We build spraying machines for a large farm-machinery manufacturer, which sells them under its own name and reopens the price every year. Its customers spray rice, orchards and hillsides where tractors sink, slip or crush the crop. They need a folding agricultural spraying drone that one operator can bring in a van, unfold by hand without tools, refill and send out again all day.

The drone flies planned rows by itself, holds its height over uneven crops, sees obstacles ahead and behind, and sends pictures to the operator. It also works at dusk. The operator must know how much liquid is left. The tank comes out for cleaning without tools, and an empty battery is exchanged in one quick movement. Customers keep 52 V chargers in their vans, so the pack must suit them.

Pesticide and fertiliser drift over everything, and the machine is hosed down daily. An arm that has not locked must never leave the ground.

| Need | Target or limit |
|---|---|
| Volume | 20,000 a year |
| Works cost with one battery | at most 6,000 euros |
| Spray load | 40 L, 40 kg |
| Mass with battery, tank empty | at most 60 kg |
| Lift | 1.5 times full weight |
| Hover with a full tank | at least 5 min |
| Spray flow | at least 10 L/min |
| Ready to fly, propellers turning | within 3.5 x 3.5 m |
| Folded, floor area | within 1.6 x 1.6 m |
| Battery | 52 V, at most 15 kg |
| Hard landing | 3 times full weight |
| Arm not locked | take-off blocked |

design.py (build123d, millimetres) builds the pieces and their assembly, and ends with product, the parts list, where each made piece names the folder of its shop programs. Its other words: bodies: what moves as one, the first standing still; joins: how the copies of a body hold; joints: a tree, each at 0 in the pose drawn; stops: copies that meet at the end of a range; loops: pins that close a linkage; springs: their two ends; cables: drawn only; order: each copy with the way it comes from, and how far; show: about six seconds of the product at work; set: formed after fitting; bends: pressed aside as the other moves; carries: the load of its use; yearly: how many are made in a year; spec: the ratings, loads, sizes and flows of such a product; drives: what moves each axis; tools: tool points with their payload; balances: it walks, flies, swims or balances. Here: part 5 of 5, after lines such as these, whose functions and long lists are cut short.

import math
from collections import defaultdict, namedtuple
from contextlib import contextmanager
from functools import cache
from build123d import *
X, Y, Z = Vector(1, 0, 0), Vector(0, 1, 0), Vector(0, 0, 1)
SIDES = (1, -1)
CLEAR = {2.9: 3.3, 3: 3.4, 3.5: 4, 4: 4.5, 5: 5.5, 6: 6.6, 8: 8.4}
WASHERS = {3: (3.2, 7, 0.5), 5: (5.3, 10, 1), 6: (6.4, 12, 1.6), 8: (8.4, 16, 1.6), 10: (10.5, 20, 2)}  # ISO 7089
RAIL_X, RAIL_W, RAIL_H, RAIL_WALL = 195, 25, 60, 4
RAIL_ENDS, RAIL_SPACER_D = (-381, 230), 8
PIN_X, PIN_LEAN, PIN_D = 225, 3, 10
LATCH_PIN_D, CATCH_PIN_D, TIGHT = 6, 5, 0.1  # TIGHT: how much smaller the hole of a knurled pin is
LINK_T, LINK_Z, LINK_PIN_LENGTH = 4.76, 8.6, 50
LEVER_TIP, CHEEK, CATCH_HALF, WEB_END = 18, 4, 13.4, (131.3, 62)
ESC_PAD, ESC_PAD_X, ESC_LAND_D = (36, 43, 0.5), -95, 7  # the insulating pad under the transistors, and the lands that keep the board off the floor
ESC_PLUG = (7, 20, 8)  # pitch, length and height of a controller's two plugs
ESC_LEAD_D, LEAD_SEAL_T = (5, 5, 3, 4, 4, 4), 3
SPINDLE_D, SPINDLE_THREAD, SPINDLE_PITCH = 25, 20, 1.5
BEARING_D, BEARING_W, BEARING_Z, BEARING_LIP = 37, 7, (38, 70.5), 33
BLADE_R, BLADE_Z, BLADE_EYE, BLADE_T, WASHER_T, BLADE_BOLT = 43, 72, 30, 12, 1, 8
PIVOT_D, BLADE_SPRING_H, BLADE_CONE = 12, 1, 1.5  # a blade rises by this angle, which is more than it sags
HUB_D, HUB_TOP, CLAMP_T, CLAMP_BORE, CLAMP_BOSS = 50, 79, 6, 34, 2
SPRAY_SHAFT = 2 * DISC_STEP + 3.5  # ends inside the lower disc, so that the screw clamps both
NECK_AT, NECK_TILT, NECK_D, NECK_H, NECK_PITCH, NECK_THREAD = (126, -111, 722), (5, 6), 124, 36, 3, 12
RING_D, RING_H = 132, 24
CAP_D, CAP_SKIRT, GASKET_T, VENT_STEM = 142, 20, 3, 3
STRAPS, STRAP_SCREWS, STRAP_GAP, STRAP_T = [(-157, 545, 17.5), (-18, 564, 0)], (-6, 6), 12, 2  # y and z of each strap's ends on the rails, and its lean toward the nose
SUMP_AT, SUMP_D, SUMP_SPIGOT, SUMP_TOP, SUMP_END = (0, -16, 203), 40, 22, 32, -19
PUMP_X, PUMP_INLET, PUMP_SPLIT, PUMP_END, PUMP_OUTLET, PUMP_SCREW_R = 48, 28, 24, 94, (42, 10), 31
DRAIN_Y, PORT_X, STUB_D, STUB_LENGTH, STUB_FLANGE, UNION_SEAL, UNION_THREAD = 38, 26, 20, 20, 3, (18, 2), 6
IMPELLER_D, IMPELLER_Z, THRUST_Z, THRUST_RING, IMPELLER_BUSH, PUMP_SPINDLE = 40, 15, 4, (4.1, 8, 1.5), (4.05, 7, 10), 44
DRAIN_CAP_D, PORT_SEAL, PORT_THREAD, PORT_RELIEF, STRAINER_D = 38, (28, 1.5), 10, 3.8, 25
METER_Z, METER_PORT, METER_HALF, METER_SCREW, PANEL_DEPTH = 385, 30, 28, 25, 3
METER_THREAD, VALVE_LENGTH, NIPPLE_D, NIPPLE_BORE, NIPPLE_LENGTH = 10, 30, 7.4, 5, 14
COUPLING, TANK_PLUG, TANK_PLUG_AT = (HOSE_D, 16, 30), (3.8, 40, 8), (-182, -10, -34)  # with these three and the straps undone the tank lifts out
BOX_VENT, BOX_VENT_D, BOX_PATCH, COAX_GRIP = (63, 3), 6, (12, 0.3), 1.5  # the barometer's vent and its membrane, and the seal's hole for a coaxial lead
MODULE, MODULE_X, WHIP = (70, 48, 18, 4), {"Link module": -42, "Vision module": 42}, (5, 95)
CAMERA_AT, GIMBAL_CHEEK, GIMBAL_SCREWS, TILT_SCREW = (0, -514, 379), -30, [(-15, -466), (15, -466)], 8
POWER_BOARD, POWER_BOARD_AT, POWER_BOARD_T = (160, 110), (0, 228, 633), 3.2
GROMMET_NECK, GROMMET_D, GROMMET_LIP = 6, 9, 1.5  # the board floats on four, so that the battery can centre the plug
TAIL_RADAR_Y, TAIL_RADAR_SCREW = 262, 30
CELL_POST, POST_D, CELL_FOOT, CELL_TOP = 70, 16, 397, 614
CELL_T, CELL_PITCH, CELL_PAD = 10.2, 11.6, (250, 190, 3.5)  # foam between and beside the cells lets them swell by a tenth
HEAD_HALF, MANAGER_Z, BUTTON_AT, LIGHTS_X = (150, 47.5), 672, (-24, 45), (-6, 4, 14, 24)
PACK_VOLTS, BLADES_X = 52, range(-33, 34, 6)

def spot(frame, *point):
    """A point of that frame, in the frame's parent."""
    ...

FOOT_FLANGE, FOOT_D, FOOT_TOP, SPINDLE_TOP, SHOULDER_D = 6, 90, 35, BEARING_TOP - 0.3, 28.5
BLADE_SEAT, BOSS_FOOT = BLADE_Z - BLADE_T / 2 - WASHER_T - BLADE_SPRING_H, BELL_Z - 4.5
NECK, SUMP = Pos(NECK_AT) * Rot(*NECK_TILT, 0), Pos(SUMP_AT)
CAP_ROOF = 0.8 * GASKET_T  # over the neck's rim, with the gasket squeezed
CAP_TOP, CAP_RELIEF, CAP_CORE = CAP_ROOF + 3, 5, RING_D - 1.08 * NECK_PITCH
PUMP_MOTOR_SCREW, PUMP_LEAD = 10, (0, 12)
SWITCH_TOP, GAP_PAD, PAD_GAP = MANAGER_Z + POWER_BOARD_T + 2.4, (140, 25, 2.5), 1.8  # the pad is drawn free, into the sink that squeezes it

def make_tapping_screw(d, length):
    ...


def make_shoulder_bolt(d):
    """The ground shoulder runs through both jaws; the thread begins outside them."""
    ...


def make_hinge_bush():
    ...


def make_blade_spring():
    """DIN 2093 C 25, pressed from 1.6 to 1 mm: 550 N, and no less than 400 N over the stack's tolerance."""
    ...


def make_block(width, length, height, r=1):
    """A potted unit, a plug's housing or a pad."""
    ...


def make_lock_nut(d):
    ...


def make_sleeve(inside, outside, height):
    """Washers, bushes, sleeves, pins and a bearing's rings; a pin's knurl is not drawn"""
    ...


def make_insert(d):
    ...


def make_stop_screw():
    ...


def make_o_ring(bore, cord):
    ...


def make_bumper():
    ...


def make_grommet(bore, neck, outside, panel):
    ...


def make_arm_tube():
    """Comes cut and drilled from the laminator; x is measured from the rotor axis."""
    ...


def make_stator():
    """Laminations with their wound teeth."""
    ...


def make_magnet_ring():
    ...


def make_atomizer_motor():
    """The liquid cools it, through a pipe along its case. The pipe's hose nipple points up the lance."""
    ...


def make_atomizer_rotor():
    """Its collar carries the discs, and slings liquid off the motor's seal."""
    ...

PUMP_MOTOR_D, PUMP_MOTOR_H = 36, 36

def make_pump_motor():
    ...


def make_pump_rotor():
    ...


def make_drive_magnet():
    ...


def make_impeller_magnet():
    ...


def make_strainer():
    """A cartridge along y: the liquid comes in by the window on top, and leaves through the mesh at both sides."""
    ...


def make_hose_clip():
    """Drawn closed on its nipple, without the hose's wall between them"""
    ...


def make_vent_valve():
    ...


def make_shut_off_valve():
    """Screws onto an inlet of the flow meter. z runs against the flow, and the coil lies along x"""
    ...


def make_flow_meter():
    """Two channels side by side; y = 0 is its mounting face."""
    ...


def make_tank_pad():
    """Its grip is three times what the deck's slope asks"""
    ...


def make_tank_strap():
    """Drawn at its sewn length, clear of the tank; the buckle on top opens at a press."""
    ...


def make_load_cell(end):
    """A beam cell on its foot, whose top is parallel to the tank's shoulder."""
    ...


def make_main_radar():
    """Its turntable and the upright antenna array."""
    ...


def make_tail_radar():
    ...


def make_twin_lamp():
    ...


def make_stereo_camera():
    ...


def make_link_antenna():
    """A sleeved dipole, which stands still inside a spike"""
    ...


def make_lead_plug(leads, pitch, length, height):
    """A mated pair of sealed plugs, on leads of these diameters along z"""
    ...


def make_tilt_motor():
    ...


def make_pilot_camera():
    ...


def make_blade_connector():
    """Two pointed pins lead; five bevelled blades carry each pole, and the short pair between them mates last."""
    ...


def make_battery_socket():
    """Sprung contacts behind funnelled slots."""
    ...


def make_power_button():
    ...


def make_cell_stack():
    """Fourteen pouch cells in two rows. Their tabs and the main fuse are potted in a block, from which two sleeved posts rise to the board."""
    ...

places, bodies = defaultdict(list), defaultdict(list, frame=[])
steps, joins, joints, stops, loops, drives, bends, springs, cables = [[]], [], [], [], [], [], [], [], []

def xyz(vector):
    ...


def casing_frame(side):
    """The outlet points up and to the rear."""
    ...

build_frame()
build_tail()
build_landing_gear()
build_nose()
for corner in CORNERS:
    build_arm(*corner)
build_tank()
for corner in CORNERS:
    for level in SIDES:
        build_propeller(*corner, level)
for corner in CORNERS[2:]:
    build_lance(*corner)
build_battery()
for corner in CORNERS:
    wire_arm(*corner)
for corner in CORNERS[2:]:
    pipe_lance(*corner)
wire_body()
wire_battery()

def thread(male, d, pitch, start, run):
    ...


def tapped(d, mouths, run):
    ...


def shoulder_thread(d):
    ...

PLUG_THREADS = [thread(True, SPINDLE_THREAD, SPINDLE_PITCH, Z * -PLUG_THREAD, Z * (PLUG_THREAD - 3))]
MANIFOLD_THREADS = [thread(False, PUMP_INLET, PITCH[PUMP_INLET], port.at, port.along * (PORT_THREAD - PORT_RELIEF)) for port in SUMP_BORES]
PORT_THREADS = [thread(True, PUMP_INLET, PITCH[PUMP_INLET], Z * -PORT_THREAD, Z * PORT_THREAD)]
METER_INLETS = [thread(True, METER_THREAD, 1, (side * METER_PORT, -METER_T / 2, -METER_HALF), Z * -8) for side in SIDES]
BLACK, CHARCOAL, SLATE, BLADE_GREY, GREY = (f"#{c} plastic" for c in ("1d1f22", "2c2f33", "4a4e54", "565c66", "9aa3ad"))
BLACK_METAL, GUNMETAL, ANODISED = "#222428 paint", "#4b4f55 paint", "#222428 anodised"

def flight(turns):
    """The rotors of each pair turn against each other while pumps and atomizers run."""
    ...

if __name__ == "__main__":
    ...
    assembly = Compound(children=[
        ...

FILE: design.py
        *[place * make_tapping_screw(2.9, 16) for place in places["Screw 2.9x16"]],  # Screw 2.9x16
        *[place * make_tapping_screw(3.5, 9.5) for place in places["Screw 3.5x9.5"]],  # Screw 3.5x9.5
        *[place * make_tapping_screw(3.5, 13) for place in places["Screw 3.5x13"]],  # Screw 3.5x13
        *[place * make_shoulder_bolt(PIN_D) for place in places["Hinge bolt"]],  # Hinge bolt
        *[place * make_shoulder_bolt(LATCH_PIN_D) for place in places["Latch bolt"]],  # Latch bolt
        *[place * make_lock_nut(3) for place in places["Nut M3"]],  # Nut M3
        *[place * make_lock_nut(5) for place in places["Nut M5"]],  # Nut M5
        *[place * make_lock_nut(8) for place in places["Nut M8"]],  # Nut M8
        *[place * make_stop_screw() for place in places["Stop screw"]],  # Stop screw
        *[place * make_insert(3) for place in places["Insert M3"]],  # Insert M3
        *[place * make_insert(4) for place in places["Insert M4"]],  # Insert M4
        *[place * make_sleeve(0, LATCH_PIN_D, LINK_PIN_LENGTH) for place in places["Link pin"]],  # Link pin
        *[place * make_sleeve(0, LATCH_PIN_D, 2 * LEVER_TIP) for place in places["Knee pin"]],  # Knee pin
        *[place * make_sleeve(0, CATCH_PIN_D, 2 * LEVER_TIP) for place in places["Catch pin"]],  # Catch pin
        *[place * make_sleeve(5.3, RAIL_SPACER_D, RAIL_W - 0.2) for place in places["Rail spacer"]],  # Rail spacer
        *[place * make_sleeve(4, 5.4, 11) for place in places["Lead sleeve"]],  # Lead sleeve
        *[place * make_grommet(3, GROMMET_NECK, GROMMET_D, POWER_BOARD_T) for place in places["Board grommet"]],  # Board grommet
        *[place * make_sleeve(SPINDLE_D, 28.8, BEARING_W) for place in places["Bearing inner ring"]],  # Bearing inner ring
        *[place * make_sleeve(29.2, BEARING_D, BEARING_W) for place in places["Bearing outer ring"]],  # Bearing outer ring
        *[place * make_hinge_bush() for place in places["Hinge bush"]],  # Hinge bush
        *[place * make_sleeve(PIVOT_D + 0.06, PIVOT_D + 2, BLADE_T - 2) for place in places["Blade bush"]],  # Blade bush
        *[place * make_sleeve(BLADE_BOLT + 0.1, PIVOT_D, HUB_TOP - BLADE_SEAT) for place in places["Pivot sleeve"]],  # Pivot sleeve
        *[place * make_sleeve(PIVOT_D + 0.3, BLADE_EYE - 1, WASHER_T) for place in places["Blade washer"]],  # Blade washer
        *[place * make_blade_spring() for place in places["Blade spring"]],  # Blade spring
        *[place * make_sleeve(NECK_D - 8, RING_D + 1, GASKET_T) for place in places["Cap gasket"]],  # Cap gasket
        *[place * make_vent_valve() for place in places["Vent valve"]],  # Vent valve
        *[place * make_sleeve(*WASHERS[3]) for place in places["Washer M3"]],  # Washer M3
        *[place * make_sleeve(*WASHERS[5]) for place in places["Washer M5"]],  # Washer M5
        *[place * make_sleeve(*WASHERS[6]) for place in places["Washer M6"]],  # Washer M6
        *[place * make_sleeve(*WASHERS[8]) for place in places["Washer M8"]],  # Washer M8
        *[place * make_sleeve(*WASHERS[10]) for place in places["Washer M10"]],  # Washer M10
        *[place * make_o_ring(43.5, 1.5) for place in places["Pump seal"]],  # Pump seal
        *[place * make_o_ring(*PORT_SEAL) for place in places["Port seal"]],  # Port seal
        *[place * make_o_ring(*UNION_SEAL) for place in places["Union seal"]],  # Union seal
        *[place * make_bumper() for place in places["Bumper"]],  # Bumper
        *[place * make_arm_tube() for place in places["Arm tube"]],  # Arm tube
        *[place * make_stator() for place in places["Stator"]],  # Stator
        *[place * make_magnet_ring() for place in places["Magnet ring"]],  # Magnet ring
        *[place * make_atomizer_motor() for place in places["Atomizer motor"]],  # Atomizer motor
        *[place * make_atomizer_rotor() for place in places["Atomizer rotor"]],  # Atomizer rotor
        *[place * make_pump_motor() for place in places["Pump motor"]],  # Pump motor
        *[place * make_pump_rotor() for place in places["Pump rotor"]],  # Pump rotor
        *[place * make_drive_magnet() for place in places["Drive magnet"]],  # Drive magnet
        *[place * make_impeller_magnet() for place in places["Impeller magnet"]],  # Impeller magnet
        *[place * make_sleeve(0, 4, PUMP_SPINDLE) for place in places["Pump spindle"]],  # Pump spindle
        *[place * make_sleeve(*THRUST_RING) for place in places["Thrust ring"]],  # Thrust ring
        *[place * make_sleeve(*IMPELLER_BUSH) for place in places["Impeller bush"]],  # Impeller bush
        *[place * make_hose_clip() for place in places["Hose clip"]],  # Hose clip
        *[place * make_strainer() for place in places["Strainer"]],  # Strainer
        *[place * make_shut_off_valve() for place in places["Shut-off valve"]],  # Shut-off valve
        *[place * make_flow_meter() for place in places["Flow meter"]],  # Flow meter
        *[place * make_load_cell("front") for place in places["Front load cell"]],  # Front load cell
        *[place * make_load_cell("rear") for place in places["Rear load cell"]],  # Rear load cell
        *[place * make_tank_pad() for place in places["Tank pad"]],  # Tank pad
        *[place * make_tank_strap() for place in places["Tank strap"]],  # Tank strap
        *[place * make_sleeve(CLEAR[4], 10, STRAP_GAP) for place in places["Strap spacer"]],  # Strap spacer
        *[place * make_sleeve(0, 20, 16) for place in places["Tank buffer"]],  # Tank buffer
        *[place * make_block(10, 14, 4.5) for place in places["Lock sensor"]],  # Lock sensor
        *[place * make_main_radar() for place in places["Main radar"]],  # Main radar
        *[place * make_tail_radar() for place in places["Tail radar"]],  # Tail radar
        *[place * make_twin_lamp() for place in places["Twin lamp"]],  # Twin lamp
        *[place * make_stereo_camera() for place in places["Stereo camera"]],  # Stereo camera
        *[place * make_tilt_motor() for place in places["Tilt motor"]],  # Tilt motor
        *[place * make_pilot_camera() for place in places["Pilot camera"]],  # Pilot camera
        *[place * make_sleeve(0, 30, 22) for place in places["Antenna"]],  # Antenna
        *[place * make_block(*MODULE) for place in places["Link module"]],  # Link module
        *[place * make_block(*MODULE) for place in places["Vision module"]],  # Vision module
        *[place * make_link_antenna() for place in places["Link antenna"]],  # Link antenna
        *[place * make_lead_plug(ESC_LEAD_D[:3], *ESC_PLUG) for place in places["Supply plug"]],  # Supply plug
        *[place * make_lead_plug(ESC_LEAD_D[3:], *ESC_PLUG) for place in places["Motor plug"]],  # Motor plug
        *[place * make_lead_plug((3,) * 5, *TANK_PLUG) for place in places["Tank plug"]],  # Tank plug
        *[place * make_sleeve(*COUPLING) for place in places["Hose coupling"]],  # Hose coupling
        *[place * make_blade_connector() for place in places["Blade connector"]],  # Blade connector
        *[place * make_battery_socket() for place in places["Battery socket"]],  # Battery socket
        *[place * make_power_button() for place in places["Power button"]],  # Power button
        *[place * make_block(*CELL_PAD) for place in places["Cell pad"]],  # Cell pad
        *[place * make_block(*GAP_PAD) for place in places["Gap pad"]],  # Gap pad
        *[place * make_block(*ESC_PAD) for place in places["Thermal pad"]],  # Thermal pad
        *[place * make_sleeve(0, *BOX_PATCH) for place in places["Vent patch"]],  # Vent patch
        *[place * make_cell_stack() for place in places["Cell stack"]],  # Cell stack
    ])

product = {
    "name": "Coaxial crop-spraying drone",
    "yearly": 20000,
    "pieces": {
        "Rail": {"folder": "rail", "material": "aluminium 6061-T6", "finish": ANODISED},
        "Cross member": {"folder": "cross_member", "material": "aluminium 6061-T6", "finish": ANODISED},
        "Front left bracket": {"folder": "front_left_bracket", "material": "aluminium 6061-T6", "finish": ANODISED},
        "Front right bracket": {"folder": "front_right_bracket", "material": "aluminium 6061-T6", "finish": ANODISED},
        "Rear left bracket": {"folder": "rear_left_bracket", "material": "aluminium 6061-T6", "finish": ANODISED},
        "Rear right bracket": {"folder": "rear_right_bracket", "material": "aluminium 6061-T6", "finish": ANODISED},
        "Front left socket": {"folder": "front_left_socket", "material": "aluminium A380", "finish": BLACK_METAL},
        "Front right socket": {"folder": "front_right_socket", "material": "aluminium A380", "finish": BLACK_METAL},
        "Rear left socket": {"folder": "rear_left_socket", "material": "aluminium A380", "finish": BLACK_METAL},
        "Rear right socket": {"folder": "rear_right_socket", "material": "aluminium A380", "finish": BLACK_METAL},
        "Landing hoop": {"folder": "landing_hoop", "material": "aluminium 6061-T6", "finish": BLACK_METAL},
        "Crossbar": {"folder": "crossbar", "material": "aluminium 6061-T6", "finish": ANODISED},
        "Tee cap": {"folder": "tee_cap", "material": "PA6-GF30", "finish": BLACK},
        "Tee base": {"folder": "tee_base", "material": "PA6-GF30", "finish": BLACK},
        "Cradle": {"folder": "cradle", "material": "PA6-GF30", "finish": BLACK},
        "Battery guide": {"folder": "battery_guide", "material": "PA6-GF30", "finish": BLACK},
        "Arm root": {"folder": "arm_root", "material": "aluminium A380", "finish": BLACK_METAL},
        "Latch lever": {"folder": "latch_lever", "material": "aluminium A380", "finish": BLACK_METAL},
        "Latch link": {"folder": "latch_link", "material": "stainless steel 304", "finish": "stainless steel"},
        "Latch catch": {"folder": "latch_catch", "material": "PA6-GF30", "finish": BLACK},
        "Catch spring": {"folder": "catch_spring", "material": "stainless spring steel 301", "finish": "stainless steel"},
        "Catch collar": {"folder": "catch_collar", "material": "PA6-GF30", "finish": BLACK},
        "Upper base": {"folder": "upper_base", "material": "aluminium A380", "finish": GUNMETAL},
        "Lower base": {"folder": "lower_base", "material": "aluminium A380", "finish": GUNMETAL},
        "Left pod cover": {"folder": "left_pod_cover", "material": "PA6-GF30", "finish": CHARCOAL},
        "Right pod cover": {"folder": "right_pod_cover", "material": "PA6-GF30", "finish": CHARCOAL},
        "Controller case": {"folder": "controller_case", "material": "aluminium A380", "finish": GUNMETAL},
        "Lead seal": {"folder": "lead_seal", "material": "rubber EPDM", "finish": "black rubber"},
        "Controller lid": {"folder": "controller_lid", "material": "PC", "finish": BLACK},
        "Arm lens": {"folder": "arm_lens", "material": "PC", "finish": "clear"},
        "Motor foot": {"folder": "motor_foot", "material": "aluminium A380", "finish": "aluminium", "threads": [thread(False, SPINDLE_THREAD, SPINDLE_PITCH, Z * SPINDLE_TOP, Z * -16)]},
        "Bell plate": {"folder": "bell_plate", "material": "aluminium A380", "finish": BLACK_METAL},
        "Bearing spacer": {"folder": "bearing_spacer", "material": "aluminium 6061-T6", "finish": "aluminium"},
        "Inner spacer": {"folder": "inner_spacer", "material": "aluminium 6061-T6", "finish": "aluminium"},
        "Spindle plug": {"folder": "spindle_plug", "material": "aluminium 6061-T6", "finish": "aluminium", "threads": PLUG_THREADS},
        "Lance stem": {"folder": "lance_stem", "material": "aluminium 6061-T6", "finish": ANODISED, "threads": PLUG_THREADS},
        "Blade clamp": {"folder": "blade_clamp", "material": "aluminium 6061-T6", "finish": ANODISED},
        "Hub cap": {"folder": "hub_cap", "material": "PA6-GF30", "finish": CHARCOAL},
        "Hub seal": {"folder": "hub_seal", "material": "PA6-GF30", "finish": BLACK},
        "Spike": {"folder": "spike", "material": "PA6-GF30", "finish": BLACK},
        "CCW blade": {"folder": "ccw_blade", "material": "PA6-GF30", "finish": BLADE_GREY},
        "CW blade": {"folder": "cw_blade", "material": "PA6-GF30", "finish": BLADE_GREY},
        "Lance cap": {"folder": "lance_cap", "material": "PA6-GF30", "finish": BLACK},
        "Lance shell": {"folder": "lance_shell", "material": "PA6-GF30", "finish": BLACK},
        "Upper disc": {"folder": "upper_disc", "material": "acetal (POM)", "finish": BLACK},
        "Lower disc": {"folder": "lower_disc", "material": "acetal (POM)", "finish": BLACK},
        "Tank": {"folder": "tank", "material": "HDPE", "finish": "#e6eaee plastic"},
        "Neck ring": {"folder": "neck_ring", "material": "HDPE", "finish": "#e6eaee plastic", "threads": [thread(True, RING_D, NECK_PITCH, Z * 0, Z * -(NECK_THREAD + NECK_PITCH))]},
        "Filler cap": {"folder": "filler_cap", "material": "PP", "finish": CHARCOAL, "threads": [thread(False, RING_D, NECK_PITCH, Z * -NECK_THREAD, Z * (NECK_THREAD + CAP_ROOF - CAP_RELIEF))]},
        "Sump manifold": {"folder": "sump_manifold", "material": "HDPE", "finish": BLACK, "threads": MANIFOLD_THREADS},
        "Union stub": {"folder": "union_stub", "material": "HDPE", "finish": BLACK},
        "Union nut": {"folder": "union_nut", "material": "PP", "finish": BLACK, "threads": tapped(PUMP_INLET, [Z * UNION_THREAD], Z * -UNION_THREAD)},
        "Drain cap": {"folder": "drain_cap", "material": "PP", "finish": BLACK, "threads": PORT_THREADS},
        "Pump casing": {"folder": "pump_casing", "material": "PP", "finish": BLACK, "threads": PORT_THREADS},
        "Pump cup": {"folder": "pump_cup", "material": "PP", "finish": BLACK},
        "Impeller": {"folder": "impeller", "material": "acetal (POM)", "finish": "white plastic"},
        "Pump housing": {"folder": "pump_housing", "material": "PA6-GF30", "finish": BLACK},
        "Pump hood": {"folder": "pump_hood", "material": "PA6-GF30", "finish": BLACK},
        "Pump hanger": {"folder": "pump_hanger", "material": "PA6-GF30", "finish": BLACK},
        "Pump cover": {"folder": "pump_cover", "material": "PP", "finish": SLATE},
        "Tank boss": {"folder": "tank_boss", "material": "HDPE", "finish": "#e6eaee plastic"},
        "Keel boss": {"folder": "keel_boss", "material": "HDPE", "finish": "#e6eaee plastic"},
        "Nose shell": {"folder": "nose_shell", "material": "ASA", "finish": GREY},
        "Nose tray": {"folder": "nose_tray", "material": "PA6-GF30", "finish": CHARCOAL},
        "Board lid": {"folder": "board_lid", "material": "PC", "finish": BLACK},
        "Board seal": {"folder": "board_seal", "material": "foam", "finish": "black rubber"},
        "Radar mast": {"folder": "radar_mast", "material": "ASA", "finish": SLATE},
        "Radome": {"folder": "radome", "material": "ASA", "finish": GREY},
        "Lamp bezel": {"folder": "lamp_bezel", "material": "ASA", "finish": BLACK},
        "Vent grille": {"folder": "vent_grille", "material": "ASA", "finish": CHARCOAL},
        "Camera fork": {"folder": "camera_fork", "material": "PA6-GF30", "finish": SLATE},
        "Tail lid": {"folder": "tail_lid", "material": "ASA", "finish": GREY},
        "Plug seal": {"folder": "plug_seal", "material": "rubber EPDM", "finish": "black rubber"},
        "Tail bowl": {"folder": "tail_bowl", "material": "ASA", "finish": GREY},
        "Antenna dome": {"folder": "antenna_dome", "material": "ASA", "finish": GREY},
        "Battery staple": {"folder": "battery_staple", "material": "stainless steel 304", "finish": "stainless steel"},
        "Battery shell": {"folder": "battery_shell", "material": "PC-ABS V0", "finish": SLATE},
        "Battery foot": {"folder": "battery_foot", "material": "rubber EPDM", "finish": "dark grey rubber"},
        "Battery head": {"folder": "battery_head", "material": "PC-ABS V0", "finish": SLATE},
        "Battery deck": {"folder": "battery_deck", "material": "PC-ABS V0", "finish": SLATE},
        "Heat sink": {"folder": "heat_sink", "material": "aluminium A380", "finish": GUNMETAL},
        "Key panel": {"folder": "key_panel", "material": "PC", "finish": "clear"},
        "Battery handle": {"folder": "battery_handle", "material": "PA6-GF30", "finish": CHARCOAL},
        "Battery catch": {"folder": "battery_catch", "material": "PA6-GF30", "finish": SLATE},
        "Rocker spring": {"folder": "rocker_spring", "material": "stainless spring steel 301", "finish": "stainless steel"},
        "Controller board": {"folder": "controller_board", "material": "FR4", "finish": "green plastic"},
        "Distribution board": {"folder": "distribution_board", "material": "FR4", "finish": "green plastic"},
        "Avionics board": {"folder": "avionics_board", "material": "FR4", "finish": "green plastic"},
        "Radio board": {"folder": "radio_board", "material": "FR4", "finish": "green plastic"},
        "Spray board": {"folder": "spray_board", "material": "FR4", "finish": "green plastic"},
        "Battery board": {"folder": "battery_board", "material": "FR4", "finish": "green plastic"},
        "Screw M3x6": {"bought": "ISO7380 M3x6", "finish": "stainless steel"},
        "Screw M3x8": {"bought": "ISO7380 M3x8", "finish": "stainless steel"},
        "Screw M3x16": {"bought": "ISO7380 M3x16", "finish": "stainless steel"},
        "Screw M3x20": {"bought": "ISO7380 M3x20", "finish": "stainless steel"},
        "Screw M3x30": {"bought": "ISO7380 M3x30", "finish": "stainless steel"},
        "Screw M4x8": {"bought": "ISO7380 M4x8", "finish": "stainless steel"},
        "Screw M4x10": {"bought": "ISO7380 M4x10", "finish": "stainless steel"},
        "Screw M4x20": {"bought": "ISO7380 M4x20", "finish": "stainless steel"},
        "Screw M5x10": {"bought": "ISO7380 M5x10", "finish": "stainless steel"},
        "Screw M5x16": {"bought": "ISO7380 M5x16", "finish": "stainless steel"},
        "Screw M5x45": {"bought": "ISO7380 M5x45", "finish": "stainless steel"},
        "Bracket screw": {"bought": "ISO7380 M5x45 12.9 zinc flake", "finish": "zinc flake steel"},  # tightened to 6.5 N m: the brackets hold on the rails by friction
        "Screw M8x16": {"bought": "ISO7380 M8x16", "finish": "stainless steel"},
        "Screw M8x35": {"bought": "ISO7380 M8x35", "finish": "stainless steel"},
        "Screw 2.9x9.5": {"bought": "TAPPING 2.9x9.5", "finish": "stainless steel"},
        "Screw 2.9x16": {"bought": "TAPPING 2.9x16", "finish": "stainless steel"},
        "Screw 3.5x9.5": {"bought": "TAPPING 3.5x9.5", "finish": "stainless steel"},
        "Screw 3.5x13": {"bought": "TAPPING 3.5x13", "finish": "stainless steel"},
        "Hinge bolt": {"bought": "hexagon shoulder bolt, ground shoulder 10 x 80, thread M8", "material": "stainless steel 420", "finish": "stainless steel", "grams": 61, "threads": shoulder_thread(PIN_D)},
        "Latch bolt": {"bought": "hexagon shoulder bolt, ground shoulder 6 x 80, thread M5", "material": "stainless steel 420", "finish": "stainless steel", "grams": 21, "threads": shoulder_thread(LATCH_PIN_D)},
        "Nut M3": {"bought": "ISO10511 M3", "finish": "stainless steel"},
        "Nut M5": {"bought": "ISO7040 M5", "finish": "stainless steel"},
        "Nut M8": {"bought": "ISO7040 M8", "finish": "stainless steel"},
        "Stop screw": {"bought": "ISO4026 M8x16", "finish": "stainless steel"},
        "Insert M3": {"bought": "INSERT M3x4"},
        "Insert M4": {"bought": "INSERT M4x4"},
        "Link pin": {"bought": "ISO2338 6x50", "finish": "stainless steel"},
        "Knee pin": {"bought": "hardened hinge pin 6 x 36 with knurled ends", "material": "stainless steel 420", "finish": "stainless steel", "grams": 8},
        "Catch pin": {"bought": "hinge pin 5 x 36 with knurled ends", "material": "stainless steel 303", "finish": "stainless steel", "grams": 5.5},
        "Rail spacer": {"bought": "compression limiter sleeve 5.3 x 8 x 24.8", "material": "aluminium 6061-T6", "finish": "aluminium", "grams": 1.9},
        "Lead sleeve": {"bought": "rubber cable sleeve, grommet 4 x 5.4 x 11", "material": "silicone", "finish": "black rubber", "grams": 0.15},
        "Board grommet": {"bought": "rubber grommet 3 x 6 x 9", "material": "rubber EPDM", "finish": "black rubber", "grams": 0.3},
        "Bearing inner ring": {"bought": "BEARING 6805"},
        "Bearing outer ring": {"bought": "BEARING 6805"},
        "Hinge bush": {"bought": "flanged wrapped plain bush 10 x 12 x 17, flange 18 x 1, PTFE lined", "material": "phosphor bronze", "finish": "bronze", "grams": 6},
        "Blade bush": {"bought": "wrapped plain bush 12 x 14 x 10, PTFE lined", "material": "phosphor bronze", "finish": "bronze", "grams": 3.2},
        "Pivot sleeve": {"bought": "hardened and ground sleeve 8 x 12 x 15", "material": "stainless steel 420", "finish": "stainless steel", "grams": 7},
        "Blade washer": {"bought": "thrust washer 12 x 29 x 1, PTFE on bronze", "material": "phosphor bronze", "finish": "#d8d8d4 plastic", "grams": 4},
        "Blade spring": {"bought": "disc spring washer 25 x 12.2 x 0.7, 1.6 high when free", "material": "stainless spring steel 301", "finish": "stainless steel", "grams": 2},
        "Cap gasket": {"bought": "flat gasket 116 x 133 x 3", "material": "rubber FKM", "finish": "black rubber", "grams": 16},
        "Vent valve": {"bought": "umbrella valve 17 mm", "material": "rubber FKM", "finish": "black rubber", "grams": 0.5},
        "Washer M3": {"bought": "ISO7089 M3", "finish": "stainless steel"},
        "Washer M5": {"bought": "ISO7089 M5", "finish": "stainless steel"},
        "Washer M6": {"bought": "ISO7089 M6", "finish": "stainless steel"},
        "Washer M8": {"bought": "ISO7089 M8", "finish": "stainless steel"},
        "Washer M10": {"bought": "ISO7089 M10", "finish": "stainless steel"},
        "Pump seal": {"bought": "ORING 43.5x1.5", "material": "rubber FKM"},
        "Port seal": {"bought": "ORING 28x1.5", "material": "rubber FKM"},
        "Union seal": {"bought": "ORING 18x2", "material": "rubber FKM"},
        "Bumper": {"bought": "FOOT 10x3"},
        "Arm tube": {"bought": "roll-wrapped carbon fibre tube 50 x 2", "material": "carbon fibre composite", "finish": "#34363b plastic", "grams": 300},
        "Stator": {"bought": "frameless brushless motor 10033, 36 slots, 42 magnets, 48 rpm/V, 52 V 4000 W", "finish": "copper", "grams": 830},
        "Magnet ring": {"bought": "frameless brushless motor 10033, 36 slots, 42 magnets, 48 rpm/V, 52 V 4000 W", "finish": BLACK_METAL, "grams": 330},
        "Atomizer motor": {"bought": "sealed liquid-cooled brushless motor 3240 with driver, 52 V 400 W", "finish": "aluminium", "grams": 120},
        "Atomizer rotor": {"bought": "sealed liquid-cooled brushless motor 3240 with driver, 52 V 400 W", "finish": "stainless steel", "grams": 45, "threads": tapped(3, [Z * -SPRAY_SHAFT], Z * 9)},
        "Pump motor": {"bought": "brushless motor 3636 with driver, 52 V 100 W", "finish": "aluminium", "grams": 95, "threads": tapped(3, [(side * PUMP_MOTOR_SCREW, 0, PUMP_MOTOR_H) for side in SIDES], Z * -6.5)},
        "Pump rotor": {"bought": "brushless motor 3636 with driver, 52 V 100 W", "finish": "stainless steel", "grams": 35},

        "Drive magnet": {"bought": "magnetic coupling 36 mm, outer cup and encapsulated inner ring, 0.3 N m", "finish": "nickel", "grams": 55},
        "Impeller magnet": {"bought": "magnetic coupling 36 mm, outer cup and encapsulated inner ring, 0.3 N m", "finish": BLACK, "grams": 15},
        "Pump spindle": {"bought": "ceramic pump spindle 4 x 44", "material": "alumina", "finish": "white plastic", "grams": 2.2},
        "Thrust ring": {"bought": "ceramic thrust washer 4 x 8 x 1.5", "material": "alumina", "finish": "white plastic", "grams": 0.2},
        "Impeller bush": {"bought": "carbon graphite plain bush 4 x 7 x 10", "material": "carbon graphite", "finish": BLACK, "grams": 0.5},
        "Hose clip": {"bought": "one-ear hose clip 10.5 x 5", "material": "stainless steel 304", "finish": "stainless steel", "grams": 1, "set": True},
        "Strainer": {"bought": "strainer cartridge 25 x 47, 50 mesh", "material": "stainless steel 316", "finish": "stainless steel", "grams": 12},
        "Shut-off valve": {"bought": "solenoid valve, normally closed, 5 mm bore, with face seal, 52 V 4 W", "finish": BLACK, "grams": 70, "threads": [thread(False, METER_THREAD, 1, Z * 0, Z * 9)]},
        "Flow meter": {"bought": "two-channel electromagnetic flow meter, 12 V 1 W", "finish": BLACK, "grams": 160, "threads": tapped(4, [(side * METER_SCREW, 0, 0) for side in SIDES], Y * -8) + METER_INLETS},
        "Front load cell": {"bought": "flat load cell 50 kg with overload stop, 5 V", "finish": BLACK_METAL, "grams": 25},
        "Rear load cell": {"bought": "load cell 50 kg with overload stop and buffer, 5 V", "finish": BLACK_METAL, "grams": 45},
        "Tank pad": {"bought": "self-adhesive rubber pad 20 x 32 x 2", "material": "rubber EPDM", "finish": "black rubber", "grams": 1.5},
        "Tank buffer": {"bought": "self-adhesive rubber buffer 20 x 16", "material": "rubber EPDM", "finish": "black rubber", "grams": 6},
        "Tank strap": {"bought": "coated polyester strap 25 x 2, sewn to length, with push-button buckle and steel end plates, 2 kN", "finish": BLACK, "grams": 110},
        "Strap spacer": {"bought": "spacer sleeve 4.5 x 10 x 12", "material": "aluminium 6061-T6", "finish": "aluminium", "grams": 2},
        "Lock sensor": {"bought": "sealed flat inductive proximity sensor, 2.5 mm range, 12 V 0.1 W", "finish": BLACK, "grams": 3},
        "Main radar": {"bought": "rotating phased-array radar module, 12 V 12 W", "finish": "green plastic", "grams": 320},
        "Tail radar": {"bought": "rear and downward radar module, 12 V 4 W", "finish": SLATE, "grams": 170, "threads": tapped(4, [(side * TAIL_RADAR_SCREW, 0, 0) for side in SIDES], Z * -8)},
        "Twin lamp": {"bought": "twin LED lamp module, 12 V 4 W", "finish": "chrome", "grams": 20},
        "Stereo camera": {"bought": "camera module, 5 V 0.5 W", "finish": BLACK, "grams": 8},
        "Tilt motor": {"bought": "pilot camera with tilt gimbal motor, 12 V 3 W", "finish": SLATE, "grams": 30, "threads": tapped(3, [(GIMBAL_CHEEK, side * TILT_SCREW, 0) for side in SIDES], X * 6.5)},
        "Pilot camera": {"bought": "pilot camera with tilt gimbal motor, 12 V 3 W", "finish": CHARCOAL, "grams": 45},
        "Antenna": {"bought": "RTK helix antenna, 5 V 0.2 W", "finish": "white plastic", "grams": 18},
        "Link module": {"bought": "sealed control and video link module, 2.4 and 5.8 GHz, two antenna ports, camera input, 12 V 8 W", "finish": BLACK_METAL, "grams": 85},
        "Vision module": {"bought": "sealed stereo vision module, two camera inputs, 12 V 6 W", "finish": BLACK_METAL, "grams": 85},
        "Link antenna": {"bought": "dipole antenna, 2.4 and 5.8 GHz, with coaxial lead", "finish": BLACK, "grams": 6},
        "Supply plug": {"bought": "sealed plug and socket, two poles and a signal pair, 60 V 90 A", "finish": BLACK, "grams": 12},
        "Motor plug": {"bought": "sealed plug and socket, three poles, 60 V 90 A", "finish": BLACK, "grams": 14},
        "Tank plug": {"bought": "sealed plug and socket, 16 poles, 60 V 3 A", "finish": BLACK, "grams": 12},
        "Hose coupling": {"bought": "hose coupling with union nut, for 9 mm hose", "material": "PP", "finish": BLACK, "grams": 5},
        "Blade connector": {"bought": "battery blade plug, 12 blades and 2 guide pins, 60 V 500 A, 650 A for 10 s", "finish": "brass", "grams": 80},
        "Battery socket": {"bought": "sealed battery blade socket, 12 blades and 2 guide pins, 60 V 500 A, 650 A for 10 s", "finish": BLACK, "grams": 90},
        "Power button": {"bought": "rubber key cap 10 mm", "material": "rubber EPDM", "finish": "black rubber", "grams": 1},
        "Cell pad": {"bought": "self-adhesive foam pad 250 x 190 x 3.5", "material": "foam", "finish": "black rubber", "grams": 15},
        "Gap pad": {"bought": "soft thermal gap pad 140 x 25 x 2.5", "material": "silicone", "finish": "grey rubber", "grams": 25},
        "Thermal pad": {"bought": "insulating thermal pad 36 x 43 x 0.5, adhesive on both faces", "material": "silicone", "finish": "grey rubber", "grams": 2},
        "Vent patch": {"bought": "self-adhesive vent patch 12 x 0.3, breathing membrane on a polyester carrier", "material": "PET", "finish": "white plastic", "grams": 0.05},
        "Cell stack": {"bought": "lithium pouch cell stack 14S, 52.2 V 30 Ah, potted tabs, with main fuse, thermistor and fused balance lead", "finish": "aluminium", "grams": 10500,
                       "threads": tapped(8, [(side * CELL_POST, 0, MANAGER_Z) for side in SIDES], Z * -16)},
    },
    "bodies": bodies,
    # Bearings, bushes, the link pins and the coupling's magnets are drawn size for size: their interference is the catalogue's
    "joins": joins,  # machine screws without a lock nut, and the spindle plugs, also carry threadlocker
    "joints": joints,
    "stops": stops,  # an open arm stops on its root's two screws, which are drawn flush, before they are set
    "loops": loops,
    "bends": bends,
    "springs": springs,
    "drives": drives,
    # 52 V; 210 A hovering at 90 kg, 480 A with all rotors at their rated torque, 635 A for seconds: cell stack with its fuse, battery board (its switches are the stop),
    #   socket, blade connector, distribution board.
    # Each rotor motor (27 A hovering, 60 A rated, limited to 77 A): a 100 A fuse and two 85 A screw terminals, two leads and a CAN pair through the arm,
    #   the supply plug, its controller board, the motor plug, three phase leads.
    # 52 V, 30 A fuse: distribution board, right rail, spray board, which feeds both pumps (2 A each) and both atomizers (8 A each) and sets their speed,
    #   opens each shut-off valve with its pump, so that the tank can't siphon, and reads the flow meter (12 V) and four load cells (3.3 V) by four-core leads.
    # 12 V, twice 40 W: two fused converters on the distribution board feed the tail radar and, through the left rail, the avionics board; either keeps the flight
    #   controller alive. Main radar, link module, vision module, both lamps and the four arms' lock sensors plug into that board.
    # The vision module feeds and reads both stereo cameras, and the link module the pilot camera with its tilt motor; each antenna has a coaxial lead to the radio board
    #   or the link module.
    # The looms' braided sleeves are left out
    "cables": cables,
    "order": steps[0],
    "balances": True,
    "tools": [{"on": "Tank-1", "at": [0, -120, 540], "payload_kg": 40}],
    "carries": [{"on": ["Tank-1"], "newtons": 400}],
    "show": [{"move": flight(3) | {"camera tilt": 75}, "seconds": 4, "steady": True}, {"move": {"camera tilt": 0}, "seconds": 1}],
    "spec": {"grams": 50000, "volts": PACK_VOLTS,  # the pumps are fed by the head of a full tank
             "flows": [{"of": "water", "bar": 0.06, "in": xyz(spot(SUMP, 0, 0, SUMP_TOP)), "out": xyz(spot(casing_frame(side), 0, PUMP_OUTLET[0] - 2, PUMP_OUTLET[1])), "bore": 3} for side in SIDES]},
}
